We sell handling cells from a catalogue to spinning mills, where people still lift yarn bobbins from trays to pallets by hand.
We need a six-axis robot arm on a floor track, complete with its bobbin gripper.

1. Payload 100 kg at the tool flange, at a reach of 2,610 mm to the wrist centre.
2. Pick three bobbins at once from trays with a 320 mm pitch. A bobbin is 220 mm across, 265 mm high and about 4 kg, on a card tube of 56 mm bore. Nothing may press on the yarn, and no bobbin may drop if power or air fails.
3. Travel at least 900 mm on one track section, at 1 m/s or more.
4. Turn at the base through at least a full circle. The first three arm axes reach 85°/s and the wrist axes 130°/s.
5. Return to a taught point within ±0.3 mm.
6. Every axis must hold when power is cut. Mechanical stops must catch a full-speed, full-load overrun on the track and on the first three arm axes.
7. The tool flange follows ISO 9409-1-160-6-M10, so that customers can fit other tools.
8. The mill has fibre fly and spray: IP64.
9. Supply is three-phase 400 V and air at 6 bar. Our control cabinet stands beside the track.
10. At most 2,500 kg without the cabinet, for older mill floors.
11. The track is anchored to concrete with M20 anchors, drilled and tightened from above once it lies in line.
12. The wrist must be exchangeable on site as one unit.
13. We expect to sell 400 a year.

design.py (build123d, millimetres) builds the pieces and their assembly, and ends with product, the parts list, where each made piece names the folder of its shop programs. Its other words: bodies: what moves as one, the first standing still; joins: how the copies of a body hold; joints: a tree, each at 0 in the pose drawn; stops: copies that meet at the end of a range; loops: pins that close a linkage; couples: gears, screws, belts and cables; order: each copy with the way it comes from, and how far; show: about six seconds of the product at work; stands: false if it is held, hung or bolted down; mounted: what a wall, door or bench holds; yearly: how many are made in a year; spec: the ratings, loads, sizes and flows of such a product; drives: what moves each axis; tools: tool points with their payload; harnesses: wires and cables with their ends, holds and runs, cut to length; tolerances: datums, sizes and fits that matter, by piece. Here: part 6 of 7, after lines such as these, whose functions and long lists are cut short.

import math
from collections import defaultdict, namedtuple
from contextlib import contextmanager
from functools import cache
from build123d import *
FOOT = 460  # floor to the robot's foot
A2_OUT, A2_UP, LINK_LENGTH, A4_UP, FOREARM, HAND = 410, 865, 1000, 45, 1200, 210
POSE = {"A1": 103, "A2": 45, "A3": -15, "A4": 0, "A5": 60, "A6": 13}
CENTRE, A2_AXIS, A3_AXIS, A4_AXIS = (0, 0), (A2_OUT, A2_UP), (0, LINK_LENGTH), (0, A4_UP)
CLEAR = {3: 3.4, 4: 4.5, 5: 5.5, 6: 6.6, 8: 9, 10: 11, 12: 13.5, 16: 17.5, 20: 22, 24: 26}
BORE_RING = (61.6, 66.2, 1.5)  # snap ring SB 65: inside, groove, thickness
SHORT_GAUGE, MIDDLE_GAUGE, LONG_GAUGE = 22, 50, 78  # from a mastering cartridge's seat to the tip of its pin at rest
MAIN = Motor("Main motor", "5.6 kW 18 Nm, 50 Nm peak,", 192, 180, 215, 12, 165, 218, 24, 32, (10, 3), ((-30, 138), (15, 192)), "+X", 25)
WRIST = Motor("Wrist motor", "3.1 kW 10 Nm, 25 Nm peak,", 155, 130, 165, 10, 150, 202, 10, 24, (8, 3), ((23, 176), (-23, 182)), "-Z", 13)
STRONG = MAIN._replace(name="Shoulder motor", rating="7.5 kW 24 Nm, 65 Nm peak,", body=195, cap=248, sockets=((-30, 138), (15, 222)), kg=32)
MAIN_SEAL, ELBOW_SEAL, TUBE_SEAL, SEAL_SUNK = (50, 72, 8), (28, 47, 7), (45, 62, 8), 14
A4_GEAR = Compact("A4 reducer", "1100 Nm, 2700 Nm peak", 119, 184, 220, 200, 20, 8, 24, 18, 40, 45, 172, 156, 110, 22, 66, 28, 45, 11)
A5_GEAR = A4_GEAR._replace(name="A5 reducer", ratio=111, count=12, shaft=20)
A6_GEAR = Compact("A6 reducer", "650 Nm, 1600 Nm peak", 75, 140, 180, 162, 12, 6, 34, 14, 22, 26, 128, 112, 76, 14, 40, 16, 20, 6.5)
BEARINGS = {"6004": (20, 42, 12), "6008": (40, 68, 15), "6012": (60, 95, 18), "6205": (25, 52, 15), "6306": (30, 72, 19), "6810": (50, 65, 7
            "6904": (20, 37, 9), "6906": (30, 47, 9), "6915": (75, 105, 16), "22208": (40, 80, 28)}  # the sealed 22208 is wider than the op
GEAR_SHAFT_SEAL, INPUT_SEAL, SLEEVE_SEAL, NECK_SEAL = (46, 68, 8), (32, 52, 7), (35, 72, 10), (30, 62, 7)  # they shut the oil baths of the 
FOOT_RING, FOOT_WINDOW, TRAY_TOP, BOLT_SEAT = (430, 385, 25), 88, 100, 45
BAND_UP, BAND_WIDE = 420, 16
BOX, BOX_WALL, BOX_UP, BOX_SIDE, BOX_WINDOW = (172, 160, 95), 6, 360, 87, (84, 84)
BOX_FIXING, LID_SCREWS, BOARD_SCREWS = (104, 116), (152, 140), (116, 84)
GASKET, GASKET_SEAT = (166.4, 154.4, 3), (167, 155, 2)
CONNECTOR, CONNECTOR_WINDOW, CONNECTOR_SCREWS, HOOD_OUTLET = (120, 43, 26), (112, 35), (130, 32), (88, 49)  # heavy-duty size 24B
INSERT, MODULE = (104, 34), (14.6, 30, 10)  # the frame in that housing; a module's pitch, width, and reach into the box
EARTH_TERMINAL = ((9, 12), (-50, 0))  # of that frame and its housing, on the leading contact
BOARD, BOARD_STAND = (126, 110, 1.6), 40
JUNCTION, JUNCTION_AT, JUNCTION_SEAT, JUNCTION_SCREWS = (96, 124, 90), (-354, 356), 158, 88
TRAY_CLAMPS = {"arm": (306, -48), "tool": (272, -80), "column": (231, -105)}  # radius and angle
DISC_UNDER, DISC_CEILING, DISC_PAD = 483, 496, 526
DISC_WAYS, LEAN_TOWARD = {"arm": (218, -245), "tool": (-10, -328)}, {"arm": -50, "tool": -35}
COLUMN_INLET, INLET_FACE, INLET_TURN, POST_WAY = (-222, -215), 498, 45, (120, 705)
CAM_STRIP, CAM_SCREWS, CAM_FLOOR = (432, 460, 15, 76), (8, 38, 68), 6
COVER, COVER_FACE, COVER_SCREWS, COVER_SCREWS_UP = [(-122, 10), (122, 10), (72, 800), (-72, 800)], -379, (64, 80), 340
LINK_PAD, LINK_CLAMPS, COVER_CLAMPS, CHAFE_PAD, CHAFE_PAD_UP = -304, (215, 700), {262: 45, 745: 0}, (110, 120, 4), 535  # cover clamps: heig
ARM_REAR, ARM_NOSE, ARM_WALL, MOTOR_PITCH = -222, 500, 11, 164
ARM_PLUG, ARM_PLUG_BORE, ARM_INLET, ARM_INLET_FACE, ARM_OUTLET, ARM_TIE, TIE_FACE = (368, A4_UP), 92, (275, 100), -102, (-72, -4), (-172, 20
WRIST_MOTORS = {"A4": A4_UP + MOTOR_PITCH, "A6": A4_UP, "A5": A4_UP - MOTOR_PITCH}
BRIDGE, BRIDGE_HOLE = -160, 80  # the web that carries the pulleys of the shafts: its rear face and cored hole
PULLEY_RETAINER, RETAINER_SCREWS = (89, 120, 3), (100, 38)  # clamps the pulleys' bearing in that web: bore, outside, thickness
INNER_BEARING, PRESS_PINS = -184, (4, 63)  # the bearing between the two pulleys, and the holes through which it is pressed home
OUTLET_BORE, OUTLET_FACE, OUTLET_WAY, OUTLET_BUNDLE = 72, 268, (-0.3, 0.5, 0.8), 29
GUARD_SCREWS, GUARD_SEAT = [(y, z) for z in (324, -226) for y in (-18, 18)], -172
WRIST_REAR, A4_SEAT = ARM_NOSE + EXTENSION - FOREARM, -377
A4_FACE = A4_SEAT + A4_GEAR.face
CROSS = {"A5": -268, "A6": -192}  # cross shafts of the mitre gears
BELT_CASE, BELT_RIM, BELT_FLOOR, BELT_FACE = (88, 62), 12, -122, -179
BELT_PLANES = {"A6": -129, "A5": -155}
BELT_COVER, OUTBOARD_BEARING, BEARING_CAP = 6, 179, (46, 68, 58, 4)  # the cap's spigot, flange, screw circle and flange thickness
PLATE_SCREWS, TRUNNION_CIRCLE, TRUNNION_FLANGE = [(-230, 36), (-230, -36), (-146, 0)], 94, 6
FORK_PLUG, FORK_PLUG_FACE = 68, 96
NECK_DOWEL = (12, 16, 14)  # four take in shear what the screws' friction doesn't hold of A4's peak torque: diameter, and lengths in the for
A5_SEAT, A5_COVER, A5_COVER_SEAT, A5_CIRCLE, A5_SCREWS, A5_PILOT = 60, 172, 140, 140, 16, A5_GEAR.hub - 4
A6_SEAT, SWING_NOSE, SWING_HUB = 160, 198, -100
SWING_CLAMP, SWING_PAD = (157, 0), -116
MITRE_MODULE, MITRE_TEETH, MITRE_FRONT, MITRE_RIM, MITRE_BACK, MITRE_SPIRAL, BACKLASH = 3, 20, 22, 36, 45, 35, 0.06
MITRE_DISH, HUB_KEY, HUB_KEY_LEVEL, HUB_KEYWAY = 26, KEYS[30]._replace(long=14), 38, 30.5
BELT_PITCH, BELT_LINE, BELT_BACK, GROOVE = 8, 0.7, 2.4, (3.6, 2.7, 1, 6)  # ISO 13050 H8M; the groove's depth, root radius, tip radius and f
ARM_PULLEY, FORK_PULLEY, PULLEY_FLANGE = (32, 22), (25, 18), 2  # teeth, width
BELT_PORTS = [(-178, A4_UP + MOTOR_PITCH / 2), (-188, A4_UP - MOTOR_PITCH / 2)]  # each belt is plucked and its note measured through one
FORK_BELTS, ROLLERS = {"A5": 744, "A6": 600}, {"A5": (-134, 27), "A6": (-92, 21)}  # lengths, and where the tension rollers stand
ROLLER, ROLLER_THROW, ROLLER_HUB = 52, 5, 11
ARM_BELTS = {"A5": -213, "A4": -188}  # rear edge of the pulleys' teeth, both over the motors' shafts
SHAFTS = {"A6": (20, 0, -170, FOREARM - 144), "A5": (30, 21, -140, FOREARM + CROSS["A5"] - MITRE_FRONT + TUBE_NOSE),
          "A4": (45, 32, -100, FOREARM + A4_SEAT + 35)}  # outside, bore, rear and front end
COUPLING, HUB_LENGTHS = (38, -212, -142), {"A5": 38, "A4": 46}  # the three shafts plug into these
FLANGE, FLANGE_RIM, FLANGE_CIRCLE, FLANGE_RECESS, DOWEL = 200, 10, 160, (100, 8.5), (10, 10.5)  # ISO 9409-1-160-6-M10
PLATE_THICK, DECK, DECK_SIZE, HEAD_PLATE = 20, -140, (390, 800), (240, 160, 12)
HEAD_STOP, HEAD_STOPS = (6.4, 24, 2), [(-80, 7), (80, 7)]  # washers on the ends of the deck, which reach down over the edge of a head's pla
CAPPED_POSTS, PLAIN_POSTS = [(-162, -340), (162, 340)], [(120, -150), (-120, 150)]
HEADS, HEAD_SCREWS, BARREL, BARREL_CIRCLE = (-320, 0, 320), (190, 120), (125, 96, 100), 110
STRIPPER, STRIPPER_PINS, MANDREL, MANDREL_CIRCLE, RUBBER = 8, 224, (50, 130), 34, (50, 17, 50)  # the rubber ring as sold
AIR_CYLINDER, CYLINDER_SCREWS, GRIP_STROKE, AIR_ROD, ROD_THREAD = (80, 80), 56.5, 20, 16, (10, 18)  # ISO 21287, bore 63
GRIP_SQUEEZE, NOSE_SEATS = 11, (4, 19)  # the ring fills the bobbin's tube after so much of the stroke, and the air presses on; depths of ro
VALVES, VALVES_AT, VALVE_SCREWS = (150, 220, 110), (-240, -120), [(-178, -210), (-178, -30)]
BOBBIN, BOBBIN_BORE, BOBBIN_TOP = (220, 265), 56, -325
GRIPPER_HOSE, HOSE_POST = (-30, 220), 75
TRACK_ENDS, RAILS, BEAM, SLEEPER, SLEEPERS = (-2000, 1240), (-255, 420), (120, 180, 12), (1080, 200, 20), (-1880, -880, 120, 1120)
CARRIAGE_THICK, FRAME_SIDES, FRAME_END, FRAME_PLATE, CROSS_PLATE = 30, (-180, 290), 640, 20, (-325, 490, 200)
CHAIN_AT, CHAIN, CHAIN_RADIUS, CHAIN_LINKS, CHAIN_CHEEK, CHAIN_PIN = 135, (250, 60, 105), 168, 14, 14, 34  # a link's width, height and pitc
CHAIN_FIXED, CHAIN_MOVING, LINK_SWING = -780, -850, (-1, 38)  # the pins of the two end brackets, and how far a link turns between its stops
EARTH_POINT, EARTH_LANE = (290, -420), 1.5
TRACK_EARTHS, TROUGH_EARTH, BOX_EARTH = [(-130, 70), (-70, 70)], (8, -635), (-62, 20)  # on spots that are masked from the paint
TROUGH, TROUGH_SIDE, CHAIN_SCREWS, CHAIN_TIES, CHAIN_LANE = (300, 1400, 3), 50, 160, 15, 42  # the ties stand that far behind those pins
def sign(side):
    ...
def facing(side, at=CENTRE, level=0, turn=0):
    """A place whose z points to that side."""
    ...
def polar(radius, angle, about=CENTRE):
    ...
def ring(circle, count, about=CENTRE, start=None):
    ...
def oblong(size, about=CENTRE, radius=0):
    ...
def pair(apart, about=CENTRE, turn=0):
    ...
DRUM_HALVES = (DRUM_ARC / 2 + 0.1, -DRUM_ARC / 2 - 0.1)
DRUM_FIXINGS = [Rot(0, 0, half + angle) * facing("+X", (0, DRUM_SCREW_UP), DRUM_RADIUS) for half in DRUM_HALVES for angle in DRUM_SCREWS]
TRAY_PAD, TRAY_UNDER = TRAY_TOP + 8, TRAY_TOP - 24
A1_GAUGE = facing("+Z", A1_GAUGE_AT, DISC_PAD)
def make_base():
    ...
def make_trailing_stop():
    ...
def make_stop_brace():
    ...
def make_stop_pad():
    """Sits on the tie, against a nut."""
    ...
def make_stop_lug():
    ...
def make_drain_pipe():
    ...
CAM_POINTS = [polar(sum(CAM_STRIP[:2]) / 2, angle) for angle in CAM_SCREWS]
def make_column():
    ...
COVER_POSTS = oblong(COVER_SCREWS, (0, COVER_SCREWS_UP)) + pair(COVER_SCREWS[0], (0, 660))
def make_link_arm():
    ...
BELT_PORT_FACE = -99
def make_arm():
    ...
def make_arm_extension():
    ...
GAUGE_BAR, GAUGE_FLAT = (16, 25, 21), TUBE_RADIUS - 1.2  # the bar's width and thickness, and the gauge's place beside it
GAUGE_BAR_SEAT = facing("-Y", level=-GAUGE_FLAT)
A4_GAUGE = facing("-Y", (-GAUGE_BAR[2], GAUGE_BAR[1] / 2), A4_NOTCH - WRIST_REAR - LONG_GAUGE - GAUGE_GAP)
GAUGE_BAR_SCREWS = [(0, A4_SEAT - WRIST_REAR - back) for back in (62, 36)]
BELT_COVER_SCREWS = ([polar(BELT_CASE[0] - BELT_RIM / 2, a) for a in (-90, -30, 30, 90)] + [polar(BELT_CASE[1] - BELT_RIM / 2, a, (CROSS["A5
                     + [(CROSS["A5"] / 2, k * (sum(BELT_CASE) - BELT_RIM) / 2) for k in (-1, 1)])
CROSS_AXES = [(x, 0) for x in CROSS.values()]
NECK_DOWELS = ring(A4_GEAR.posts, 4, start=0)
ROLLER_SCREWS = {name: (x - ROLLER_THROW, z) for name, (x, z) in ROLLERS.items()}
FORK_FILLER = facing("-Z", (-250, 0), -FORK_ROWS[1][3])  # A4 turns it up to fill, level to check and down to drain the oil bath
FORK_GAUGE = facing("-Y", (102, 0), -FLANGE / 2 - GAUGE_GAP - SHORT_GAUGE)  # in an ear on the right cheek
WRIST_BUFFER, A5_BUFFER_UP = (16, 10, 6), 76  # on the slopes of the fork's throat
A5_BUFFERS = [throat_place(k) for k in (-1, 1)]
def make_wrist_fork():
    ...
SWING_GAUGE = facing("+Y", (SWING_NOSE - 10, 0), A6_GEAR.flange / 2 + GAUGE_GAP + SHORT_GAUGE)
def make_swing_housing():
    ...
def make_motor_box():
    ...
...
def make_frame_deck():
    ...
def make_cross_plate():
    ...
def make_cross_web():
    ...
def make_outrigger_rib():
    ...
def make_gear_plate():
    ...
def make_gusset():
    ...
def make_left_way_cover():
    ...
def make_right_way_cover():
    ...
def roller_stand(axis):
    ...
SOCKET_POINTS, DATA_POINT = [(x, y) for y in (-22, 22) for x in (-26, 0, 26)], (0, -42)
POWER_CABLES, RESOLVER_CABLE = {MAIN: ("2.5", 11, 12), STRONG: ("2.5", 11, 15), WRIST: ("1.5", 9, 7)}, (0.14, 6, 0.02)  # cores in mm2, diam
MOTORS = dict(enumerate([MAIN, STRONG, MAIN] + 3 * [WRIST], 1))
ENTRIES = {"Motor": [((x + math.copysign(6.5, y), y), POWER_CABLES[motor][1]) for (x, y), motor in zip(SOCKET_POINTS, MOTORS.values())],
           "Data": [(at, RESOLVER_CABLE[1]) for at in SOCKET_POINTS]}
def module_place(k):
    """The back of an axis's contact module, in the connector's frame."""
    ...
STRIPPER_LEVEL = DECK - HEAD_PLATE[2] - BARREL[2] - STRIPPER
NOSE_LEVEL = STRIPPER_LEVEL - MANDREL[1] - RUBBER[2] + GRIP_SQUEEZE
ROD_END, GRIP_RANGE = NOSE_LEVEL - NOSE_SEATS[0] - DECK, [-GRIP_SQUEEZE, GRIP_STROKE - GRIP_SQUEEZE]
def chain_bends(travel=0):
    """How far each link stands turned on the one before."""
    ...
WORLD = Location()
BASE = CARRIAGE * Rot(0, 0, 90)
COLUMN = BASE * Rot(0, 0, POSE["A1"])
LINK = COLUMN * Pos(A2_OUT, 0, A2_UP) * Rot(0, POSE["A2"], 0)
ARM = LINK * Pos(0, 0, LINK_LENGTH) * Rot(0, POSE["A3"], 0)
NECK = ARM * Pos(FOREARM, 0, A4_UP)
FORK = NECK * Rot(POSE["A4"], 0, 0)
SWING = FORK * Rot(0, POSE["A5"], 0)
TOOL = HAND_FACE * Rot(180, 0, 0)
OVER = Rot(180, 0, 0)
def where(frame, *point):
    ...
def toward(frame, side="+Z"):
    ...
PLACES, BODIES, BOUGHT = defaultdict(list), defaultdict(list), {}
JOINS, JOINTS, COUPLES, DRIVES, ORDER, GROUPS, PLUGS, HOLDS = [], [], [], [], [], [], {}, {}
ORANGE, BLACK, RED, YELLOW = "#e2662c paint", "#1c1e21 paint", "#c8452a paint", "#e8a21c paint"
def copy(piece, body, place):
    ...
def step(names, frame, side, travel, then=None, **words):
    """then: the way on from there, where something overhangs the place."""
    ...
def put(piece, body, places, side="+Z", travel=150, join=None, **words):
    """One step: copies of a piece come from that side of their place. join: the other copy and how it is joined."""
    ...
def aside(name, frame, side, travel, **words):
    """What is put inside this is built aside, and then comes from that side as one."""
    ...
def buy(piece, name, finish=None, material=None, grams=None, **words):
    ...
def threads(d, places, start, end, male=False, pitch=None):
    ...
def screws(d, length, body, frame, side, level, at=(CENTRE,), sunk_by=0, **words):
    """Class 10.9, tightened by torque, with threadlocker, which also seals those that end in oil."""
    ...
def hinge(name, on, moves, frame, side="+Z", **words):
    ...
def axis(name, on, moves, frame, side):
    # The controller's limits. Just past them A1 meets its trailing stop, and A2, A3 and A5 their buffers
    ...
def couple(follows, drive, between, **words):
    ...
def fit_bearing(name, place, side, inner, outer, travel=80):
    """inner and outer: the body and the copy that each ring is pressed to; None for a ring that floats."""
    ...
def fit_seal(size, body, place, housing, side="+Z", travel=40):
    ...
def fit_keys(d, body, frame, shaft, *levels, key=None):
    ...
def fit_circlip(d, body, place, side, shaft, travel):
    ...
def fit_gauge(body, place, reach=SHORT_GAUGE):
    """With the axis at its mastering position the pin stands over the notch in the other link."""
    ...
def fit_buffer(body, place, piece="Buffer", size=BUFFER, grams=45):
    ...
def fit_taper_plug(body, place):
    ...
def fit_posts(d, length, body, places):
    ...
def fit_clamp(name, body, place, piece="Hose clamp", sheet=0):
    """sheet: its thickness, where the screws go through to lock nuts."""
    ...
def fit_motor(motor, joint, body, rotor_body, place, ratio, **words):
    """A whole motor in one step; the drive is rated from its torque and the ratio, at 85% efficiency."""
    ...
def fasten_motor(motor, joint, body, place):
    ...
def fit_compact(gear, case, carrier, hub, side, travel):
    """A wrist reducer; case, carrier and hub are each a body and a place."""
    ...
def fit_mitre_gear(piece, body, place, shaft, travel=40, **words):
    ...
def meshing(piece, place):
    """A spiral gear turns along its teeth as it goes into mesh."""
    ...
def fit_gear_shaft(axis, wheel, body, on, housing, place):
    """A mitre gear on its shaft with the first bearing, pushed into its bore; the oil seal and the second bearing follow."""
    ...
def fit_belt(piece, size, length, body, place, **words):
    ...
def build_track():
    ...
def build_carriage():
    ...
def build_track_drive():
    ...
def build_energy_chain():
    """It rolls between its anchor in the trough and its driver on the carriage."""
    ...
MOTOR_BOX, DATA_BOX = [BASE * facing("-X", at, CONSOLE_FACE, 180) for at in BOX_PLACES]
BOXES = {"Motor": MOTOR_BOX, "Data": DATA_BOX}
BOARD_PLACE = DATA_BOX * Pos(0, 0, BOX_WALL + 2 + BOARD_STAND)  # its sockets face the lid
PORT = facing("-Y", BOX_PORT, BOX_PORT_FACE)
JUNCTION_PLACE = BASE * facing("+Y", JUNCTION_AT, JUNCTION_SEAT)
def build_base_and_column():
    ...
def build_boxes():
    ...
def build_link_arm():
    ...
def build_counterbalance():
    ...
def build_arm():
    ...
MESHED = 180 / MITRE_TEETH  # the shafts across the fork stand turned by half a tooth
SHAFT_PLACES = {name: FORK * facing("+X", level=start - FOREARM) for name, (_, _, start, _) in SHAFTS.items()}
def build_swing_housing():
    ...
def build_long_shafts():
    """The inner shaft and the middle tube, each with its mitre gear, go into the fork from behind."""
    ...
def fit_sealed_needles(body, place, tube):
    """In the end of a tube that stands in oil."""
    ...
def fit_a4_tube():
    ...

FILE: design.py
def build_wrist():
    across = FORK * facing("-Y", turn=MESHED)
    with aside("wrist", FORK, "+X", 1000):
        fork = put("Wrist fork", "fork", FORK)
        pinions, shafts = build_long_shafts(), {}
        for name, driven in (("A5", "A5 tube"), ("A6", "A6 shaft")):
            place = FORK * facing("-Y", (CROSS[name], 0), turn=MESHED)
            shafts[name], gear = fit_gear_shaft(name, "Mitre gear", f"{name} cross shaft", "fork", fork, place)
            pinions[name] = (driven, f"{name} cross shaft", [pinions[name], gear])
        put("Bearing plate", "fork", FORK * facing("-Y", level=BELT_FLOOR))
        screws(5, 12, "fork", FORK, "-Y", BELT_FLOOR - 3, PLATE_SCREWS)
        for place in A5_BUFFERS:
            fit_buffer("fork", FORK * place, "Wrist buffer", WRIST_BUFFER, 7)
        a6_gear = build_swing_housing()
        outer_clip, inner_clip = (across * Pos(0, 0, z) for z in circlip_levels(20, A5_HUB))
        with aside("A5 shaft", across, "+Z", 300):
            a5_shaft = put("A5 shaft", "A5 input", across)
            fit_circlip(20, "A5 input", inner_clip, "-Z", a5_shaft, 70)
            fit_keys(20, "A5 input", across, a5_shaft, A5_SHAFT_KEY)
        fit_circlip(20, "A5 input", outer_clip, "-Z", a5_shaft, 70)
        with aside("A6 sleeve", across, "+Z", 200, **meshing("Hollow mitre gear", across)):
            sleeve = put("A6 sleeve", "A6 sleeve", across)
            fit_sealed_needles("A6 sleeve", across * Pos(0, 0, SLEEVE_NOSE + SEALED_SEAT) * OVER, sleeve)
            fit_bearing("6306", across * Pos(0, 0, MITRE_BACK), "-Z", ("A6 sleeve", sleeve), ("swing", "Swing housing-1"))
            fit_keys(30, "A6 sleeve", across, sleeve, HUB_KEY_LEVEL, key=HUB_KEY)
            sleeve_gear = fit_mitre_gear("Hollow mitre gear", "A6 sleeve", across, sleeve)
        fit_seal(SLEEVE_SEAL, "swing", across * Pos(0, 0, MITRE_BACK + BEARINGS["6306"][2] + 6), "Swing housing-1", travel=130)
        with aside("trunnion", across, "+Z", 120):
            trunnion = put("Trunnion", "fork", FORK * facing("-Y"))
            fit_bearing("6906", across * Pos(0, 0, SLEEVE_BEARING), "-Z", ("A6 sleeve", sleeve), ("fork", trunnion))
        screws(6, 20, "fork", FORK, "-Y", BELT_FLOOR - TRUNNION_FLANGE, ring(TRUNNION_CIRCLE, 6, start=0))
        hinge("A6 sleeve", "swing", "A6 sleeve", across)
        couple("A6 sleeve", "A6 input", [sleeve_gear, a6_gear], ratio=-1)
        spacer = buy("Pulley spacer", "spacer ring {} x {} x {}".format(*SLEEVE_SPACER), "steel", "steel", 6)
        put(spacer, "A6 sleeve", across * Pos(0, 0, pulley_hub("A6")[0] - SLEEVE_SPACER[2]), travel=70)
        fit_keys(30, "A6 sleeve", across, sleeve, pulley_key("A6"))
        put("A5 cover", "fork", FORK * facing("+Y", level=A5_COVER_SEAT))
        screws(10, 60, "fork", FORK, "+Y", A5_COVER_SEAT + 8, ring(A5_CIRCLE, A5_SCREWS))
        screws(5, 10, "fork", FORK * facing("+Y", level=A5_COVER_SEAT), "+Z", 17, A5_PULLER)
        hinge("A5 input", "fork", "A5 input", across)
        for name, piece, body, shaft in (("A6", "Sleeve pulley", "A6 sleeve", sleeve), ("A5", "Fork pulley", "A5 input", a5_shaft)):
            teeth = BELT_PLANES[name] - PULLEY_FLANGE
            if shaft is a5_shaft:
                fit_circlip(20, body, across * Pos(0, 0, circlip_levels(20, pulley_hub(name))[0]), "+Z", shaft, 50)
                fit_keys(20, body, across, shaft, pulley_key(name))
            first = put("Fork pulley", f"{name} cross shaft", FORK * facing("+Y", (CROSS[name], 0), teeth - FORK_PULLEY[1], MESHED), "-Z", 60, (shafts[name], "press"))
            second = put(piece, body, FORK * facing("+Y", CENTRE, teeth - FORK_PULLEY[1], MESHED), "-Z", 60, (shaft, "press"))
            fit_circlip(20 if shaft is a5_shaft else 30, body, across * Pos(0, 0, pulley_hub(name)[1]), "+Z", shaft, 50)
            fit_circlip(20, f"{name} cross shaft", FORK * facing("-Y", (CROSS[name], 0), -pulley_hub(name)[1], MESHED), "+Z", shafts[name], 50)
            belt = fit_belt(f"{name} fork belt", FORK_PULLEY, FORK_BELTS[name], "fork", FORK * facing("-Y", level=teeth))
            stand = roller_stand(name)
            put(buy(f"{name} roller spacer", f"spacer sleeve 16 x {CLEAR[6]} x {stand}", "zinc steel", "steel", stand), "fork", FORK * facing("-Y", ROLLER_SCREWS[name], BELT_FLOOR))
            put(buy("Tension roller", f"flanged belt tension roller {ROLLER} on an eccentric hub", "steel", "steel", 180), "fork", FORK * facing("-Y", ROLLERS[name], teeth))
            screws(6, 5 * math.ceil((stand + ROLLER_HUB + 9) / 5), "fork", FORK, "-Y", teeth - ROLLER_HUB, [ROLLER_SCREWS[name]], PULLEY_LENGTH)
            couple(f"{name} cross shaft", body, [first, second], belt=belt)
            couple(*pinions[name], ratio=-1)
        put("Belt cover", "fork", FORK * facing("-Y", level=BELT_FACE))  # like all flanges of arm and wrist, bedded in liquid sealant that isn't drawn
        cap = FORK * facing("-Y", level=BELT_FACE - BELT_COVER)
        screws(5, 16, "fork", cap, "+Z", 0, BELT_COVER_SCREWS)
        with aside("bearing cap", cap, "+Z", 40):
            fit_bearing("6904", across * Pos(0, 0, OUTBOARD_BEARING), "-Z", ("A5 input", a5_shaft), ("fork", put("Bearing cap", "fork", cap)))
        screws(4, 10, "fork", cap, "+Z", BEARING_CAP[3], ring(BEARING_CAP[2], 6))
        fit_taper_plug("fork", FORK * FORK_FILLER)
        put(buy("Fork plug", f"oil-tight gearbox end cap {FORK_PLUG}", "#1f282c rubber", "rubber NBR", 20), "fork", FORK * facing("+Y", CROSS_AXES[0], FORK_PLUG_FACE), join=(fork, "press"))
        seat, turning = NECK * facing("+X", level=A4_SEAT), FORK * facing("+X", level=A4_SEAT)
        put(buy("Dowel 12x30", "ISO2338 12x30"), "fork", [FORK * facing("-X", p, A4_FACE + NECK_DOWEL[1]) for p in NECK_DOWELS], travel=30, join=(fork, "press"))
        with aside("A4 reducer", seat, "-Z", 1100):
            unit = fit_compact(A4_GEAR, ("arm", seat), ("fork", turning), ("A4 tube", turning), "-Z", 100)
            screws(8, 160, "arm", seat, "+Z", A4_GEAR.thick, ring(A4_GEAR.circle, A4_GEAR.count))  # captive behind the fork, driven home on the arm
            rear_clip, front_clip = (SHAFT_PLACES["A4"] * Pos(0, 0, z) for z in circlip_levels(A4_GEAR.shaft, A4_HUB))
            with aside("A4 tube", FORK, "-X", 100):
                tube = fit_a4_tube()
                fit_circlip(A4_GEAR.shaft, "A4 tube", rear_clip, "+Z", tube, 70)
                fit_keys(A4_GEAR.shaft, "A4 tube", SHAFT_PLACES["A4"], tube, SHAFT_KEYS["A4"][1])
            fit_circlip(A4_GEAR.shaft, "A4 tube", front_clip, "+Z", tube, 30)
            fit_seal(NECK_SEAL, "fork", turning * Pos(0, 0, A4_GEAR.face - 1 - NECK_SEAL[2]), unit[1])
        couple("A4 tube", "A4", unit, ratio=-A4_GEAR.ratio, unit=True)
        screws(10, 85, "fork", turning, "-Z", -A4_GEAR.spigot, ring(A4_GEAR.posts, 8))
        hinge("A4 tube", "arm", "A4 tube", seat)
        rear = NECK * facing("+X", level=WRIST_REAR)
        with aside("wrist housing", rear, "-Z", 1100):
            fit_seal(TUBE_SEAL, "arm", rear * Pos(0, 0, 4), put("Wrist housing", "arm", rear))
        for name, body, shaft in (("A4", "A4 tube", "A4 tube-1"), ("A5", "A5 tube", "A5 rear tube-1"), ("A6", "A6 shaft", "A6 shaft-1")):
            fit_keys(SHAFTS[name][0], body, SHAFT_PLACES[name], shaft, SHAFT_KEYS[name][0])
    put("Gauge bar", "arm", rear * GAUGE_BAR_SEAT)
    screws(5, 35, "arm", rear * GAUGE_BAR_SEAT, "+Z", GAUGE_BAR[1], GAUGE_BAR_SCREWS)
    fit_gauge("arm", rear * GAUGE_BAR_SEAT * A4_GAUGE, LONG_GAUGE)
    fit_gauge("fork", FORK * FORK_GAUGE)
    fit_gauge("swing", SWING * SWING_GAUGE)
    fit_clamp("tool swing", "swing", SWING * facing("-Y", SWING_CLAMP, SWING_PAD))
    axis("A4", "arm", "fork", seat, "+Z")
    axis("A5", "fork", "swing", FORK, "+Y")
    axis("A6", "swing", "flange", SWING * Pos(A6_SEAT, 0, 0), "+X")


def build_tube_pulleys():
    """They are nested at the bench, and go in through the middle motor opening before the wrist's shafts are pushed into them."""
    def along(level):
        return FORK * facing("+X", level=level - FOREARM)

    with aside("tube pulleys", FORK, "-X", 200):
        outer = put("A4 tube pulley", "A4 tube", along(ARM_BELTS["A4"]))
        fit_bearing("6012", along(BRIDGE), "+Z", ("A4 tube", outer), ("arm", "Arm-1"), 120)
        fit_circlip(60, "A4 tube", along(BRIDGE + BEARINGS["6012"][2]), "+Z", outer, 100)
        with aside("A5 tube pulley", FORK, "-X", 100):  # four pins through the pulley press on the snap ring, until it springs into its groove
            inner = put("A5 tube pulley", "A5 tube", along(ARM_BELTS["A5"]))
            snap_ring = buy("Snap ring 65", f"snap ring SB 65 x {BORE_RING[2]}", "blackened steel", "spring steel", 5, flexible=True)
            put(snap_ring, "A4 tube", along(INNER_BEARING - BORE_RING[2]), "+Z", 100, (outer, "snap"))
            fit_bearing("6810", along(INNER_BEARING), "+Z", ("A5 tube", inner), ("A4 tube", outer), 120)
            fit_circlip(50, "A5 tube", along(INNER_BEARING + BEARINGS["6810"][2]), "+Z", inner, 100)
    web = ARM * facing("-X", A4_AXIS, BRIDGE)
    put("Pulley retainer", "arm", web)
    screws(5, 16, "arm", web, "+Z", PULLEY_RETAINER[2], oblong(RETAINER_SCREWS))


def build_wrist_drives():
    for name, gear in (("A4", A4_GEAR), ("A5", A5_GEAR), ("A6", A6_GEAR)):
        place, body = ARM * facing("-X", (0, WRIST_MOTORS[name]), ARM_REAR, 90), "A6 shaft" if name == "A6" else f"{name} rotor"
        with aside(f"{name} motor", place, "+Z", 150):
            # The A6 motor turns with A5 too
            rotor = fit_motor(WRIST, name, "arm", body, place, gear.ratio + (name == "A5"), **({} if name == "A4" else {"with": "A4"}))
            if name == "A6":
                PLACES["Wrist motor rotor"][-1] = FORK * facing("-X", level=ARM_REAR - FOREARM, turn=180)
                put("Coupling", body, FORK * facing("+X", level=COUPLING[1] - FOREARM, turn=180), "+Z", 60, (rotor, "press"))
            else:
                wheel = put(f"{name} motor pulley", body, place * Pos(0, 0, ARM_REAR - ARM_BELTS[name] - ARM_PULLEY[1]), "-Z", 60, (rotor, "press"))
        if name in ARM_BELTS:
            # The belt is laid over both pulleys through the middle opening, which the A6 motor shuts last
            belt = fit_belt("Arm belt", ARM_PULLEY, 2 * MOTOR_PITCH + ARM_PULLEY[0] * BELT_PITCH, "arm",
                            ARM * facing("+X", A4_AXIS, ARM_BELTS[name], 90 if name == "A4" else -90), in_place="threaded")
            hinge(body, "arm", body, place, "-Z" if name == "A4" else "+Z")
            couple(body, f"{name} tube", [wheel, f"{name} tube pulley-1"], belt=belt)
        fasten_motor(WRIST, name, "arm", place)
    for at in BELT_PORTS:
        fit_taper_plug("arm", ARM * facing("-Y", at, BELT_PORT_FACE))
    outlet = ARM * facing("+Z", ARM_OUTLET, OUTLET_FACE)
    name = buy("Outlet grommet", f"membrane cable entry {OUTLET_BORE} for eight cables, IP 66, with strain relief", "black rubber", "rubber NBR", 60)
    HOLDS["arm outlet"] = {"by": put(name, "arm", outlet, travel=30, join=("Arm-1", "press")), "at": where(outlet, 0, 0, -2), "along": toward(outlet, OUTLET_WAY)}
    put(buy("Arm plug", f"ribbed sealing cap {ARM_PLUG_BORE}", "#1f282c rubber", "rubber NBR", 35), "arm", ARM * facing("+Y", ARM_PLUG, 100), join=("Arm-1", "press"))

def build_gripper():
    with aside("top plate", TOOL, "-Z", 60):
        plate = put("Top plate", "flange", TOOL * Pos(0, 0, -PLATE_THICK))
        put("Centring ring", "flange", TOOL, join=(plate, "press"))
        put(buy("Dowel 10x20", "ISO2338 10x20"), "flange", TOOL * Pos(*FLANGE_DOWEL[0], -10), join=(plate, "press"))
        fit_posts(8, HOSE_POST, "flange", [TOOL * Pos(*GRIPPER_HOSE)])
        HOLDS["tool gripper"] = {"tie": BODIES["flange"][-1], "at": where(TOOL * Pos(*GRIPPER_HOSE), 17, 0, 62), "along": toward(TOOL)}
    screws(10, 30, "flange", TOOL, "-Z", -PLATE_THICK, ring(FLANGE_CIRCLE, 6))
    with aside("gripper deck", TOOL, "-Z", 100):
        put("Deck plate", "flange", TOOL * Pos(0, 0, DECK))
        put("Gripper post", "flange", [TOOL * Pos(*p, DECK + PLATE_THICK) for p in CAPPED_POSTS + PLAIN_POSTS])
        screws(12, 40, "flange", TOOL, "-Z", DECK, CAPPED_POSTS + PLAIN_POSTS)
        put(buy("Valve terminal", "valve terminal 24 V 6 W with normally open 3/2 valves, pressure switches and a non-return valve", "#8a8570 paint", "aluminium", 2600),
            "flange", TOOL)  # so the heads keep their grip when current or air fails
        screws(8, 20, "flange", TOOL, "+Z", DECK + PLATE_THICK + 8, VALVE_SCREWS)
        for k, y in enumerate(HEADS, 1):
            head, body, unit = TOOL * Pos(0, y), f"grip {k}", f"compact air cylinder ISO 21287, bore 63, stroke {GRIP_STROKE}, spring return, long rod"
            with aside(f"gripper head {k}", TOOL, "-Z", 120):
                put("Head plate", "flange", head * Pos(0, 0, DECK - HEAD_PLATE[2]))
                rod = threads(ROD_THREAD[0], [WORLD], ROD_END, ROD_END + ROD_THREAD[1])
                parts = [copy(buy("Air cylinder", unit, "aluminium", "aluminium", 750), "flange", head * Pos(0, 0, DECK)),
                         copy(buy("Air piston", unit, "steel", "steel", 650, threads=rod), body, head * Pos(0, 0, DECK))]
                step(parts, TOOL, "+Z", 350)
                screws(6, 90, "flange", head, "+Z", DECK + AIR_CYLINDER[1], oblong((CYLINDER_SCREWS, CYLINDER_SCREWS)))
                put("Head barrel", "flange", head * Pos(0, 0, STRIPPER_LEVEL + STRIPPER), "-Z", 330)
                under = head * Pos(0, 0, STRIPPER_LEVEL)
                with aside(f"mandrel {k}", TOOL, "-Z", 240):
                    put("Stripper plate", "flange", under)
                    put("Mandrel", "flange", under, "-Z")
                    screws(5, 20, "flange", under, "+Z", STRIPPER, ring(MANDREL_CIRCLE, 3))
                    put("Stripper pin", "flange", [under * Pos(*p) for p in pair(STRIPPER_PINS)], "-Z")
                    screws(8, 20, "flange", under, "+Z", STRIPPER, pair(STRIPPER_PINS))
                screws(6, 120, "flange", under, "-Z", 0, ring(BARREL_CIRCLE, 4, start=0))
                put(buy("Rubber ring", "rubber spring {} x {} x {}, 50 Shore A".format(*RUBBER), "#a8452c rubber", "rubber", 100), "flange", head * Pos(0, 0, NOSE_LEVEL), "-Z")
                put("Mandrel nose", body, head * Pos(0, 0, NOSE_LEVEL), "-Z")
                screws(ROD_THREAD[0], 30, body, head, "-Z", NOSE_LEVEL - NOSE_SEATS[1], sunk_by=12)
            screws(8, 25, "flange", head, "-Z", DECK - HEAD_PLATE[2], oblong(HEAD_SCREWS))
            JOINTS.append({"name": body, "type": "slide", "on": "flange", "moves": body, "at": where(head, 0, 0, DECK), "axis": toward(TOOL), "range": GRIP_RANGE})
            DRIVES.append({"joint": body, "by": parts, "rated": 1700, "peak": 1700, "speed": 100})  # 6 bar on the rod side
        stop, deck = buy("Head stop", "wide washer {} x {} x {}".format(*HEAD_STOP), "zinc steel", "steel"), TOOL * Pos(0, 0, DECK)
        for side in ("+Y", "-Y"):
            put(stop, "flange", [deck * facing(side, p, sign(side) * DECK_SIZE[1] / 2) for p in HEAD_STOPS], travel=20)
            screws(6, 12, "flange", deck, side, sign(side) * (DECK_SIZE[1] / 2 + HEAD_STOP[2]), HEAD_STOPS)
    screws(12, 40, "flange", TOOL, "+Z", 0, PLAIN_POSTS)
    put("Post cap", "flange", [TOOL * Pos(*p) for p in CAPPED_POSTS], travel=60)
    screws(12, 90, "flange", TOOL, "+Z", 52, CAPPED_POSTS)


def build_covers():
    cover = LINK * facing("+Y", level=COVER_FACE - 3, turn=180)
    fit_posts(8, LINK_PAD - COVER_FACE, "link arm", [LINK * facing("-Y", p, LINK_PAD) for p in COVER_POSTS])
    with aside("cable cover", LINK, "-Y", 100):
        put("Chafe pad", "link arm", LINK * facing("-Y", (0, CHAFE_PAD_UP), COVER_FACE - 3), join=(put("Cable cover", "link arm", cover), "glue"))
        for k, (z, turn) in enumerate(COVER_CLAMPS.items(), 1):
            fit_clamp(f"tool link {k}", "link arm", LINK * facing("-Y", (0, z), COVER_FACE - 3, turn), sheet=3)
    screws(8, 16, "link arm", LINK, "-Y", COVER_FACE - 3, COVER_POSTS)
    put("Motor guard", "arm", ARM, "-X", 300)
    for at in GUARD_SCREWS:
        screws(10, 70, "arm", ARM, "+X", GUARD_SEAT, [at], 48, then=toward(ARM, "+Y"))
    for k, angle in enumerate(DRUM_HALVES, 1):
        half = BASE * Rot(0, 0, angle)
        with aside(f"drum half {k}", half, "+X", 400):
            put("Drum band", "carriage", half * Pos(0, 0, BAND_UP), "+X", join=(put("Drum half", "carriage", half * Pos(0, 0, TRAY_TOP)), "weld"))  # spot welds
    for place in DRUM_FIXINGS:
        screws(6, 12, "carriage", BASE * place, "+Z", 0)
    fit_gauge("column", COLUMN * A1_GAUGE, MIDDLE_GAUGE)
    put("Cam strip", "column", COLUMN * Pos(0, 0, DISC_UNDER) * OVER, "+X", 200)
    for angle, at in zip(CAM_SCREWS, CAM_POINTS):
        screws(6, 16, "column", COLUMN, "-Z", DISC_UNDER - CAM_FLOOR, [at], CAM_STRIP[2] - CAM_FLOOR, then=toward(COLUMN * Rot(0, 0, angle), "+X"))
    put("Resolver board", "carriage", BOARD_PLACE)  # over the entry frame, once the cables are in it; their tails come up round its edges
    screws(4, 8, "carriage", BOARD_PLACE, "+Z", BOARD[2], oblong(BOARD_SCREWS))
    for box in (MOTOR_BOX, DATA_BOX):
        put("Lid gasket", "carriage", box * Pos(0, 0, BOX[2] - GASKET_SEAT[2]))
        put("Box lid", "carriage", box * Pos(0, 0, BOX[2]))
        screws(5, 12, "carriage", box, "+Z", BOX[2] + 3, oblong(LID_SCREWS))
    put(buy("Bobbin", "yarn bobbin on a card tube", "#f1efe6 fabric", "card", 4000, prop=True), "flange", TOOL * Pos(0, HEADS[0], BOBBIN_TOP), "-Z", 160, ("Rubber ring-1", "clamp"))


for build in (build_track, build_carriage, build_base_and_column, build_boxes, build_link_arm, build_counterbalance, build_arm, build_tube_pulleys,
              build_wrist, build_wrist_drives, build_gripper, build_covers, build_track_drive, build_energy_chain):
    build()


# ======== Wiring ========

DATA_NETS = ["+24V", "GND", "TX+", "TX-", "RX+", "RX-"]
TOOL_NETS = ["VALVES 24V", "VALVES 0V", "GRIP 1", "GRIP 2", "GRIP 3", "PRESSURE 1", "PRESSURE 2", "PRESSURE 3"]
COLOURS = ["white", "brown", "green", "yellow", "grey", "pink", "blue", "red"]  # DIN 47100
CONSOLE_TAILS = {"motor": (515, 495, 460, 545, 530, 515), "data": (415, 370, 320, 400, 395, 430)}  # cut lengths for A1 to A6, from the entry frames to the conduits
BOX_TAILS, BOARD_TAILS = (65, 65, 65, 110, 110, 110), (145, 195, 145, 145, 140, 145)  # and inside the boxes: the stripped cores
JACKET_STUB, SIGNAL_STUB, BOARD_FIXED = 14, 6, "Screw M4x8-1"  # what stays of each jacket, and the step after which the board is plugged in
CONDUIT, THIN_CONDUIT, DRUM_LOOP = "conduit 31", "conduit 26", 1600
LANES = {"column": 210, "tool": 250, "arm": 306}  # radii at which the conduits lie in the tray


def resolver_nets(k):
    return ["EXC+", "EXC-", f"SIN{k}", "MID", f"COS{k}", "MID", f"TEMP{k}", "GND"]


def power_cores(name, motor):
    amps = POWER_CABLES[motor][2]
    cores = [("U", "black", amps), ("V", "brown", amps), ("PE", "green-yellow", 0), ("BRAKE+", "red", 0.9), ("BRAKE-", "blue", 0.9), ("W", "grey", amps)]
    return [[net if net == "PE" else f"{name} {net}", str(pin), str(pin), colour, load] for pin, (net, colour, load) in enumerate(cores, 1)]


def power_cable(name, motor, start, finish):
    size, d, _ = POWER_CABLES[motor]
    return {"kind": f"6x{size} screened robot cable 600 V", "d": d, "from": start, "to": finish, "cores": power_cores(name, motor)}


def signal_cable(nets, size, d, amps, start, finish):
    return {"kind": f"{len(nets)}x{size} screened twisted-pair robot cable", "d": d, "from": start, "to": finish,
            "cores": [[net, str(pin), str(pin), colour, amps] for pin, (net, colour) in enumerate(zip(nets, COLOURS), 1)]}


def air_hose(d, start, finish):
    return {"kind": "black PU hose", "d": d, "from": start, "to": finish}


def cable_end(on, by, place, **words):
    return {"on": on, "by": by, "at": where(place), "out": toward(place), "row": toward(place, "+X"), **words}


def held_at(frame, at, along):
    return {"at": where(frame, *at), "along": toward(frame, along)}


def led(frame, *points):
    return [where(frame, *p) for p in points]


def holds(*names):
    return {name: HOLDS[name] for name in names}


def covered(cover, *via, **words):
    return {"via": list(via), "cover": cover, **words}


def round_a1(*points):
    """Points in the drum, by radius, angle and height."""
    return led(BASE, *((*polar(radius, angle), z) for radius, angle, z in points))


def drum_loop(name, way_up, length):
    """From the clamp on the tray, round a rolling bend and back to its way through the turntable."""
    lane, start, low, high = LANES[name], TRAY_CLAMPS[name][1], TRAY_PAD + 33, 385
    radius, stop = math.hypot(*way_up), math.degrees(math.atan2(way_up[1], way_up[0])) + POSE["A1"]
    bend = (math.degrees(length - 620) + lane * start + radius * stop) / (lane + radius)
    lower = [(lane, start + (bend - start) * k / 5, low) for k in range(1, 5)]
    upper = lane + 30 if name == "column" else radius  # the innermost conduit keeps inside the other two until it is past their ways up
    turn = [(lane + (upper - lane) * max(a, 0) / 120, bend + math.degrees(u / upper), z)
            for a in range(-90, 91, 45) for u, z in [polar((high - low) / 2, a, (0, (high + low) / 2))]]
    back = [(upper, bend + (stop - bend) * k / 4, high) for k in (1, 2)] * (upper < radius)
    return [f"{name} tray", length, *round_a1(*lower, *turn, *back, (radius, stop + 12, high + 15), (radius, stop + 1, high + 75))]


def axis_cables(name, axes):
    """The ends and cables of some axes: power and brake from the motor box, resolver and thermistor to the board."""
    ends, cables, wires = {}, [], []
    for k in axes:
        module, motor = MOTOR_BOX * PORT * module_place(k), MOTORS[k]
        pins = {str(pin): where(module, x, y, 0) for pin, (x, y) in enumerate(((x, y) for x in (-3, 3) for y in (-7, 0, 7)), 1)}
        ends[f"module {k}"] = cable_end("Motor socket-1", "spring", module, pins=pins, amps=16, mm2=2.5)
        ends[f"jacket {k}"] = {"by": "strip", "body": "carriage", **held_at(MOTOR_BOX, (*ENTRIES["Motor"][k - 1][0], BOX_WALL + 1 + JACKET_STUB), "+Z")}
        ends[f"input {k}"] = {"board": "Resolver board-1", "ref": f"J{k}", "keyed": "numbered sleeves", "after": BOARD_FIXED}
        ends[f"screen {k}"] = {"by": "strip", "body": "carriage", **held_at(DATA_BOX, (*ENTRIES["Data"][k - 1][0], BOX_WALL + 1 + SIGNAL_STUB), "+Z")}
        ends.update({f"A{k} {kind}": {**PLUGS[f"A{k} {kind}"], "fitted_in_place": True} for kind in ("power", "resolver")})
        cables += [power_cable(f"A{k}", motor, f"jacket {k}", f"A{k} power"), signal_cable(resolver_nets(k), *RESOLVER_CABLE, f"screen {k}", f"A{k} resolver")]
        wires += [[net, f"module {k}.{pin}", f"jacket {k}.{pin}", f"{POWER_CABLES[motor][0]} mm2 flex 600 V {colour}", amps] for net, pin, _, colour, amps in power_cores(f"A{k}", motor)]
        wires += [[net, f"input {k}.{pin}", f"screen {k}.{pin}", f"{RESOLVER_CABLE[0]} mm2 flex {colour}", amps] for net, pin, _, colour, amps in cables[-1]["cores"]]
    return {"name": name, "after": "Motor guard-1", "ends": ends, "cables": cables, "wires": wires}


def entry_holds(axes):
    return holds(*(f"{name.lower()} entry {k}" for name in BOXES for k in axes))


def board_tail(k):
    """From a socket over the board's nearest free edge, and back under it to the entry frame."""
    (x, y), under = SOCKET_POINTS[k - 1], ENTRIES["Data"][k - 1][0]
    edge = (math.copysign(BOARD[0] / 2 + 8, x), y) if x else (0, BOARD[1] / 2 + 9) if y > 0 else (BOARD[0] / 2 + 8, 0)
    level = BOX_WALL + 2 + BOARD_STAND
    over, back = (((at[0] + edge[0]) / 2, (at[1] + edge[1]) / 2, level + rise) for at, rise in (((x, y), 32), (under, -18)))
    return [f"input {k}", BOARD_TAILS[k - 1], *led(DATA_BOX, over, (*edge, level + 10), (*edge, level - 6), back), f"screen {k}"]


def from_console(axes, *points):
    """From the modules and the board to the two entry frames, out through the console and down to the mouth of the cover."""
    inside = [run for k in axes for run in ([f"module {k}", BOX_TAILS[k - 1], f"jacket {k}"], [f"jacket {k}", JACKET_STUB, f"motor entry {k}"],
                                            board_tail(k), [f"screen {k}", SIGNAL_STUB, f"data entry {k}"])]
    return inside + [[f"{name.lower()} entry {k}", CONSOLE_TAILS[name.lower()][k - 1], *led(box, (x, y - 25, -70 - y / 2), (x, y - 90, -95 - y / 2)),
                      *led(BASE, *points[box is DATA_BOX:]), "mouth"] for k in axes for name, box in BOXES.items() for x, y in [ENTRIES[name][k - 1][0]]]


def column_harness():
    to_well = [(-222, -205, 600), (-215, -130, 650)]
    to_post = [*to_well, (-185, 20, 665), (-100, 115, 680), (40, 122, 700), (150, *POST_WAY)]
    return {**axis_cables("Column", (1, 2)),
            "holds": {**entry_holds((1, 2)), **holds("column tray", "column gland"), "mouth": held_at(BASE, (-170, -165, 135), (0.7, -0.7, -0.1))},
            "runs": [*from_console((1, 2), (-265, -10, 165), (-230, -100, 160)),
                     covered(THIN_CONDUIT, "mouth", 127, *drum_loop("column", COLUMN_INLET, DRUM_LOOP + 330), "column gland"),
                     ["column gland", 620, *led(COLUMN, *to_well, (-190, 30, 655), (-155, 115, 700), (-125, 100, 775)), "A1 power"],
                     ["column gland", 690, *led(COLUMN, *to_well, (-180, 20, 665), (-150, 125, 735), (-122, 135, 820)), "A1 resolver"],
                     ["column gland", 1130, *led(COLUMN, *to_post, (190, 155, 712), (200, 220, 705), (235, 262, 685), (285, 256, 725)), "A2 power"],
                     ["column gland", 1145, *led(COLUMN, *to_post, (182, 160, 715), (190, 260, 705), (235, 325, 675), (285, 335, 710)), "A2 resolver"]]}


def arm_harness():
    drops = [["side tie", length, *led(ARM, *[(-178, 120, 150)] * (z < 100), (-200, 122, z + 55 if z < 200 else z - 60), (-265, 108, z + up)), f"{name} {kind}"]
             for (name, z), lengths in zip(WRIST_MOTORS.items(), ((315, 220), (255, 295), (425, 445)))
             for kind, up, length in zip(("power", "resolver"), (23, -23), lengths)]
    return {**axis_cables("Arm", (3, 4, 5, 6)),
            "holds": {**entry_holds((3, 4, 5, 6)), **holds("arm tray", "arm disc", "arm link 1", "arm link 2", "arm gland", "arm outlet"),
                      "mouth": held_at(BASE, (-245, -195, 150), (0.55, -0.8, -0.2)),
                      "side tie": {"tie": "Tie mount-1", **held_at(ARM, (ARM_TIE[0], TIE_FACE + 24, ARM_TIE[1]), (0.4, 0, 1))}},
            "runs": [*from_console((3, 4, 5, 6), (-305, 0, 200), (-290, -115, 185)),
                     covered(CONDUIT, "mouth", 555, *round_a1((330, -115, 141), (337, -80, 144)), *drum_loop("arm", DISC_WAYS["arm"], DRUM_LOOP - 40),
                             where(COLUMN, *DISC_WAYS["arm"], 508), "arm disc", 520, *led(LINK, (0, -335, -60), (0, -337, 90)), "arm link 1", 487, "arm link 2",
                             860, *led(LINK, (-10, -345, 900), (30, -370, 1060), (150, -340, 1160), (228, -230, 1172)), "arm gland"),
                     covered("braid", "arm gland", 570, *led(ARM, (272, -30, 114), (235, 20, 152), (150, 0, 160), (50, -45, 160), (-30, -60, 190)), "arm outlet"),
                     covered("braid", "arm outlet", 250, *led(ARM, (-100, 45, 315), (-135, 105, 290)), "side tie"),
                     ["side tie", 260, *led(ARM, (-185, 135, 150), (-150, 200, 122)), "A3 power"], ["side tie", 265, *led(ARM, (-185, 135, 150), (-150, 250, 122)), "A3 resolver"], *drops]}


def data_harness():
    return {"name": "Data socket", "after": "Data socket-1",
            "ends": {"socket": cable_end("Data socket-1", "solder", DATA_BOX * PORT * facing("-Z", level=-8), pitch=3),
                     "board": {"board": "Resolver board-1", "ref": "J7", "after": BOARD_FIXED}},
            "runs": [["socket", 65, *led(DATA_BOX, (0, -61, 66), (0, -59, 80), (0, -48, 82)), "board"]],
            "wires": [[net, f"socket.{pin}", f"board.{pin}", f"AWG24 {colour}", 0.3] for pin, (net, colour) in enumerate(zip(DATA_NETS, COLOURS), 1)]}


def tool_harness():
    """Air and signals for the gripper: under the forearm, then one loop for A4 and A5 and one for A6."""
    top = DECK + PLATE_THICK + 8
    return {"name": "Tool", "after": "Motor guard-1",
            "ends": {"air in": cable_end("Junction box-1", "fitting", JUNCTION_PLACE * facing("-Z", (0, 12))),
                     "signals in": cable_end("Junction box-1", "M12 8", JUNCTION_PLACE * facing("-Z", (0, -12))),
                     "air": cable_end("Valve terminal-1", "fitting", TOOL * Pos(-275, -40, top)), "valves": cable_end("Valve terminal-1", "M12 8", TOOL * Pos(-235, -30, top))},
            "holds": {**holds("tool tray", "tool disc", "tool link 1", "tool link 2", "tool bar 1", "tool bar 2", "tool tube", "tool swing", "tool gripper"),
                      "mouth": held_at(BASE, (-262, 20, 260), (0.1, -0.6, -0.8))},
            "runs": [["air in", 210, where(BASE, -320, 80, 335), "mouth"], ["signals in", 205, where(BASE, -315, 70, 350), "mouth"],
                     covered(CONDUIT, "mouth", 533, *round_a1((268, -160, 165), (280, -130, 141), (284, -105, 141)), *drum_loop("tool", DISC_WAYS["tool"], DRUM_LOOP + 110),
                             where(COLUMN, *DISC_WAYS["tool"], 508), "tool disc"),
                     covered(CONDUIT, "tool disc", 1400, *led(COLUMN, (85, -405, 680), (190, -440, 630), (320, -430, 500), (474, -410, 445), (634, -400, 535),
                                                              (670, -405, 695), (620, -412, 871)), "tool link 1"),
                     covered(CONDUIT, "tool link 1", 503, where(LINK, -50, -415, 420), "tool link 2", 955, *led(LINK, (-20, -420, 900), (60, -440, 1150), (240, -360, 1330), (300, -220, 1365)),
                             "tool bar 1", 315, "tool bar 2"),
                     covered(CONDUIT, "tool bar 2", 1020, *led(ARM, (298, 225, 170), (310, 215, 50), (345, 185, -70), (400, 135, -170), (480, 40, -205), (550, -70, -160), (545, -135, -40),
                                                                (580, -137, 45)), "tool tube"),
                     covered(CONDUIT, "tool tube", 1560, *led(NECK, (-430, -150, -10), (-380, -230, -120), (-400, -360, -240), (-400, -480, -370), (-300, -500, -470),
                                                              (-170, -410, -460)), *led(TOOL, (310, 310, 50), (150, 200, 55)), "tool swing"),
                     covered("sleeve", "tool swing", 1020, *led(TOOL, (-110, 135, 55), (-200, 200, 60), (-230, 330, 90), (-170, 440, 170), (-80, 400, 255),
                                                                (-20, 270, 210)), "tool gripper"),
                     ["tool gripper", 580, *led(TOOL, (-12, 224, -20), (-65, 220, -75), (-160, 205, -60), (-250, 90, -15), (-272, -20, -30)), "air"],
                     ["tool gripper", 530, *led(TOOL, (-12, 215, -20), (-60, 207, -65), (-150, 195, -45), (-215, 80, 0), (-233, -10, -10)), "valves"]],
            "cables": [air_hose(10, "air in", "air"), signal_cable(TOOL_NETS, 0.34, 7, 0.25, "signals in", "valves")]}


def gripper_hose(k, valve, length):
    x, y, z = -DECK_SIZE[0] / 2 - 122, VALVES_AT[1] + 36 * valve, DECK + 30
    return {"name": f"Gripper hose {k}",
            "ends": {"valve": cable_end("Valve terminal-1", "fitting", TOOL * facing("-X", (y, DECK - 55), x)),
                     "cylinder": cable_end(f"Air cylinder-{k}", "fitting", TOOL * facing("-X", (HEADS[k - 1], z), -AIR_CYLINDER[0] / 2))},
            "runs": [["valve", length, *led(TOOL, (x - 55, y, DECK - 15), (x - 20, (y + HEADS[k - 1]) / 3, z + 20), (-170, 0.85 * HEADS[k - 1] + 12, z + 12)), "cylinder"]],
            "cables": [air_hose(6, "valve", "cylinder")]}


def chain_cable(name, start, cables, d, lane, length, *points, **words):
    """From the carriage through the energy chain, tied to the comb at each end of it, and on to the cabinet."""
    x, sag = CHAIN_AT + lane * CHAIN_LANE, CHAIN[1] / 2 - 7.5 - d / 2
    in_chain, tail = CHAIN_LINKS * CHAIN[2] + 2 * CHAIN_TIES + 8, 30
    return {"name": name, "ends": {"robot": start, "cabinet": {"by": "open", "at": [x, CHAIN_FIXED + CHAIN_TIES + tail, CHAIN_LOW - sag], "out": [0, -1, 0]}},
            "holds": {end: {"tie": f"Chain {end}-1", "at": [x, y + CHAIN_TIES, z - sag], "along": [0, -1, 0]}
                      for end, y, z in (("driver", CHAIN_MOVING, CHAIN_HIGH), ("anchor", CHAIN_FIXED, CHAIN_LOW))},
            "runs": [{"via": ["robot", length, *led(WORLD, *points, (x, -FRAME_END, FOOT + d / 2)), "driver"], **words},
                     {"via": ["driver", in_chain, "anchor"], "chain": True, "in": "Energy chain-1", **words}, {"via": ["anchor", tail, "cabinet"], **words}], "cables": cables}


def bond(name, start, finish, size, length, *points):
    return {"name": name, "after": "Small earth stud-2", "ends": {"start": start, "finish": finish}, "runs": [["start", length, *points, "finish"]],
            "wires": [["PE", "start.1", "finish.1", f"{size} mm2 flex green-yellow"]]}


TO_CABINET = ("robot", "cabinet")
FRAME_EARTH = cable_end("Connector housing-1", "ferrule", MOTOR_BOX * PORT * facing("-Z", EARTH_TERMINAL[1], -MODULE[2]))
TRACK_FEED = {"by": "open", "at": [TRACK_EARTHS[0][0], CHAIN_FIXED + 120, SLEEPER[2] + 13], "out": [0, -1, 0]}
HARNESSES = [
    column_harness(), arm_harness(), data_harness(), tool_harness(), gripper_hose(1, -2, 470), gripper_hose(2, 1, 460), gripper_hose(3, 2, 610),
    chain_cable("Tool supply", cable_end("Junction box-1", "lead", JUNCTION_PLACE * facing("+Y", (-40, 56), JUNCTION[1] / 2 + 30)),
                [{"kind": "hybrid cable, 8x0.34 and air tube", "d": 20, "from": "robot", "to": "cabinet", "amps": 0.25}], 31, -2, 680,
                (-214, -430, 620), (-150, -530, 510), cover="conduit 23"),
    chain_cable("Motor supply", cable_end("Connector housing-1", "heavy-duty", MOTOR_BOX * PORT * facing("+X", (0, HOOD_OUTLET[1]), HOOD_OUTLET[0]), drawn="Motor hood-1", amps=40),
                [{"kind": f"19x{size} screened chain cable 600 V", "d": d + 6, "from": "robot", "to": "cabinet", "amps": amps} for size, d, amps in (POWER_CABLES[STRONG], POWER_CABLES[WRIST])],
                32, -1, 600, (85, -510, 670), (100, -580, 570)),
    chain_cable("Data supply", PLUGS["data"], [signal_cable(DATA_NETS, 0.34, 8, 0.3, *TO_CABINET)], 8, 0, 540, (100, -490, 610), (130, -570, 520)),
    chain_cable("Track power", PLUGS["track power"], [power_cable("TRACK", MAIN, *TO_CABINET)], 11, 1, 950, (480, -190, 620), (340, -400, 570), (220, -560, 490)),
    chain_cable("Track resolver", PLUGS["track resolver"], [signal_cable([f"TRACK {net}" for net in resolver_nets("")], 0.14, 6, 0.02, *TO_CABINET)], 6, 2, 960,
                (470, -130, 630), (370, -390, 590), (250, -560, 490)),
    {**chain_cable("Earth", PLUGS["carriage earth"], [], 7.3, EARTH_LANE, 450, (225, -520, 470)), "wires": [["PE", "robot.1", "cabinet.1", "16 mm2 flex green-yellow"]]},
    bond("Track earth", PLUGS["track earth"], TRACK_FEED, 16, 145),
    bond("Trough earth", PLUGS["sleeper earth"], PLUGS["trough earth"], 6, 345, [-72, -600, 32], [-32, -555, 32]),
    bond("Box earth", FRAME_EARTH, PLUGS["box earth"], 4, 95, *led(MOTOR_BOX, (-58, -35, 48), (-62, -20, 24))),
]

# ======== The made pieces: material, finish, names ========

MADE = [
    ("ductile iron", ORANGE, ["Base"]),
    ("ductile iron", BLACK, ["Cylinder foot", "Rod eye"]),
    ("aluminium A356", ORANGE, ["Column", "Link arm", "Arm", "Arm extension", "Wrist housing", "Wrist fork", "Swing housing"]),
    ("aluminium A356", "#39434a paint", ["Motor guard"]),
    ("aluminium A356", BLACK, ["Motor box", "Data box"]),
    ("steel DC01", BLACK, ["Drum half", "Drum band", "Console skirt", "Pinion guard", "Pinion lid"]),
    ("steel DC01", YELLOW, ["Left way cover", "Right way cover"]),
    ("aluminium 5052-H32", ORANGE, ["Hatch cover", "Cable cover", "Belt cover"]),
    ("aluminium 5052-H32", BLACK, ["Box lid"]),
    ("aluminium 5052-H32", "#2f4146 paint", ["Sign plate"]),
    ("aluminium 6061-T6", ORANGE, ["A5 cover", "Bearing cap"]),
    ("aluminium 6061-T6", "aluminium", ["Cam strip", "Top plate", "Centring ring", "Deck plate", "Gripper post", "Post cap", "Head plate",
        "Head barrel", "Stripper plate", "Stripper pin", "Mandrel", "Mandrel nose"]),
    ("mild steel S235", BLACK, ["Sleeper", "Track beam", "Rail strip", "Rack bar", "Stop post", "Chain trough", "Guard strap"]),
    ("mild steel S235", RED, ["Carriage plate", "Frame side", "Frame end", "Frame deck", "Cross plate", "Cross web", "Outrigger rib", "Gear plate", "Gusset"]),
    ("mild steel S235", ORANGE, ["Hose bracket", "Gauge bar"]),
    ("mild steel S235", "zinc steel", ["Clamp bar", "Bearing plate", "Input retainer", "Pulley retainer", "Gear shim", "Drain pipe", "Stop brace"]),
    ("structural steel S355", BLACK, ["Cylinder tube", "Cylinder head", "Guide retainer"]),
    ("wear steel 450 HB", "blackened steel", ["Trailing stop", "Stop lug"]),
    ("steel C45", ORANGE, ["Eye cap", "Pivot cap"]),
    ("steel C45", BLACK, ["Rear eye cap"]),
    ("steel C45", "steel", ["Piston", "Coupling", "Trunnion", "A4 tube pulley", "A5 tube pulley", "Fork pulley", "Sleeve pulley", "A4 motor pulley",
        "A5 motor pulley"]),
    ("alloy steel 42CrMo4", "steel", ["Pivot pin", "Eye pin", "Long gear shaft", "Short gear shaft", "A6 input shaft", "A6 sleeve"]),
    ("alloy steel 42CrMo4", "chrome", ["Piston rod"]),
    ("alloy steel 42CrMo4", "blackened steel", ["Tool flange"]),
    ("hardened shaft steel", "steel", ["A4 tube", "A5 tube", "A5 rear tube", "A6 shaft", "A5 shaft"]),
    ("phosphor bronze", BLACK, ["Rod guide"]),
    ("rubber NBR", "black rubber", ["Chafe pad", "Stop pad"]),
    ("foam", "black rubber", ["Lid gasket"]),
    ("FR4", "green", ["Resolver board"]),
]
SAME_SHAPE = {"Rear eye cap": "Eye cap"}



LIFTED = {"A1": 0, "A2": -17, "A3": 4, "A4": 0, "A5": 13, "A6": 0, "track": 0}
MIDWAY = {"A1": -95, "A2": -35, "A3": 15, "A4": 35, "A5": -20, "A6": 45, "track": -300}
OVER_PALLET = {"A1": -190, "A2": -20, "A3": 25, "A4": 0, "A5": -5, "A6": 90, "track": -600}


def travelling(start, end, seconds=1.5, count=10):
    rolling = [k for k, bends in enumerate(zip(chain_bends()[:-1], chain_bends(OVER_PALLET["track"]))) if min(bends) < max(chain_bends()) - 0.01]
    poses = [{joint: start[joint] + (end[joint] - start[joint]) * k / count for joint in end} for k in range(1, count + 1)]
    return [{"move": {**pose, **{f"chain link {k + 1}": round(chain_bends(pose["track"])[k] - chain_bends()[k], 3) for k in rolling}},
             "seconds": seconds / count, "steady": True} for pose in poses]


def copies(piece, shape):
    return [place * shape for place in PLACES[piece]]


if __name__ == "__main__":
    assembly = Compound(children=[
        *copies("Sleeper", make_sleeper()),  # Sleeper
        *copies("Track beam", make_track_beam()),  # Track beam
        *copies("Rail strip", make_rail_strip()),  # Rail strip
        *copies("Rack bar", make_rack_bar()),  # Rack bar
        *copies("Stop post", make_stop_post()),  # Stop post
        *copies("Chain trough", make_chain_trough()),  # Chain trough
        *copies("Carriage plate", make_carriage_plate()),  # Carriage plate
        *copies("Frame side", make_frame_side()),  # Frame side
        *copies("Cross web", make_cross_web()),  # Cross web
        *copies("Cross plate", make_cross_plate()),  # Cross plate
        *copies("Outrigger rib", make_outrigger_rib()),  # Outrigger rib
        *copies("Frame end", make_frame_end()),  # Frame end
        *copies("Frame deck", make_frame_deck()),  # Frame deck
        *copies("Gear plate", make_gear_plate()),  # Gear plate
        *copies("Gusset", make_gusset()),  # Gusset
        *copies("Left way cover", make_left_way_cover()),  # Left way cover
        *copies("Right way cover", make_right_way_cover()),  # Right way cover
        *copies("Base", make_base()),  # Base
        *copies("Stop pad", make_stop_pad()),  # Stop pad
        *copies("Trailing stop", make_trailing_stop()),  # Trailing stop
        *copies("Column", make_column()),  # Column
        *copies("Stop lug", make_stop_lug()),  # Stop lug
        *copies("Stop brace", make_stop_brace()),  # Stop brace
        *copies("Drain pipe", make_drain_pipe()),  # Drain pipe
        *copies("Hatch cover", make_hatch_cover()),  # Hatch cover
        *copies("Hose bracket", make_hose_bracket()),  # Hose bracket
        *copies("Console skirt", make_console_skirt()),  # Console skirt
        *copies("Motor box", make_motor_box()),  # Motor box
        *copies("Data box", make_data_box()),  # Data box
        *copies("Resolver board", make_resolver_board()),  # Resolver board
        *copies("Link arm", make_link_arm()),  # Link arm
        *copies("Eye pin", make_eye_pin()),  # Eye pin
        *copies("Sign plate", make_sign_plate()),  # Sign plate
        *copies("Pivot pin", make_pivot_pin()),  # Pivot pin
        *copies("Pivot cap", make_pivot_cap()),  # Pivot cap
        *copies("Cylinder foot", make_cylinder_foot()),  # Cylinder foot
        *copies("Cylinder tube", make_cylinder_tube()),  # Cylinder tube
        *copies("Piston", make_piston()),  # Piston
        *copies("Piston rod", make_piston_rod()),  # Piston rod
        *copies("Cylinder head", make_cylinder_head()),  # Cylinder head
        *copies("Rod guide", make_rod_guide()),  # Rod guide
        *copies("Guide retainer", make_guide_retainer()),  # Guide retainer
        *copies("Rod eye", make_rod_eye()),  # Rod eye
        *copies("Guard strap", make_guard_strap()),  # Guard strap
        *copies("Rear eye cap", make_eye_cap()),  # Rear eye cap
        *copies("Eye cap", make_eye_cap()),  # Eye cap
        *copies("Arm", make_arm()),  # Arm
        *copies("Arm extension", make_arm_extension()),  # Arm extension
        *copies("Clamp bar", make_clamp_bar()),  # Clamp bar
        *copies("A4 tube pulley", make_a4_tube_pulley()),  # A4 tube pulley
        *copies("A5 tube pulley", make_a5_tube_pulley()),  # A5 tube pulley
        *copies("Pulley retainer", make_pulley_retainer()),  # Pulley retainer
        *copies("Wrist fork", make_wrist_fork()),  # Wrist fork
        *copies("A6 shaft", make_a6_shaft()),  # A6 shaft
        *copies("A5 tube", make_a5_tube()),  # A5 tube
        *copies("A5 rear tube", make_a5_rear_tube()),  # A5 rear tube
        *copies("Long gear shaft", make_long_gear_shaft()),  # Long gear shaft
        *copies("Short gear shaft", make_short_gear_shaft()),  # Short gear shaft
        *copies("Bearing plate", make_bearing_plate()),  # Bearing plate
        *copies("A6 input shaft", make_a6_input_shaft()),  # A6 input shaft
        *copies("Input retainer", make_input_retainer()),  # Input retainer
        *copies("Swing housing", make_swing_housing()),  # Swing housing
        *copies("Tool flange", make_tool_flange()),  # Tool flange
        *copies("A5 shaft", make_a5_shaft()),  # A5 shaft

        *copies("A6 sleeve", make_a6_sleeve()),  # A6 sleeve
        *copies("Trunnion", make_trunnion()),  # Trunnion
        *copies("A5 cover", make_a5_cover()),  # A5 cover
        *copies("Fork pulley", make_fork_pulley()),  # Fork pulley
        *copies("Sleeve pulley", make_sleeve_pulley()),  # Sleeve pulley
        *copies("Belt cover", make_belt_cover()),  # Belt cover
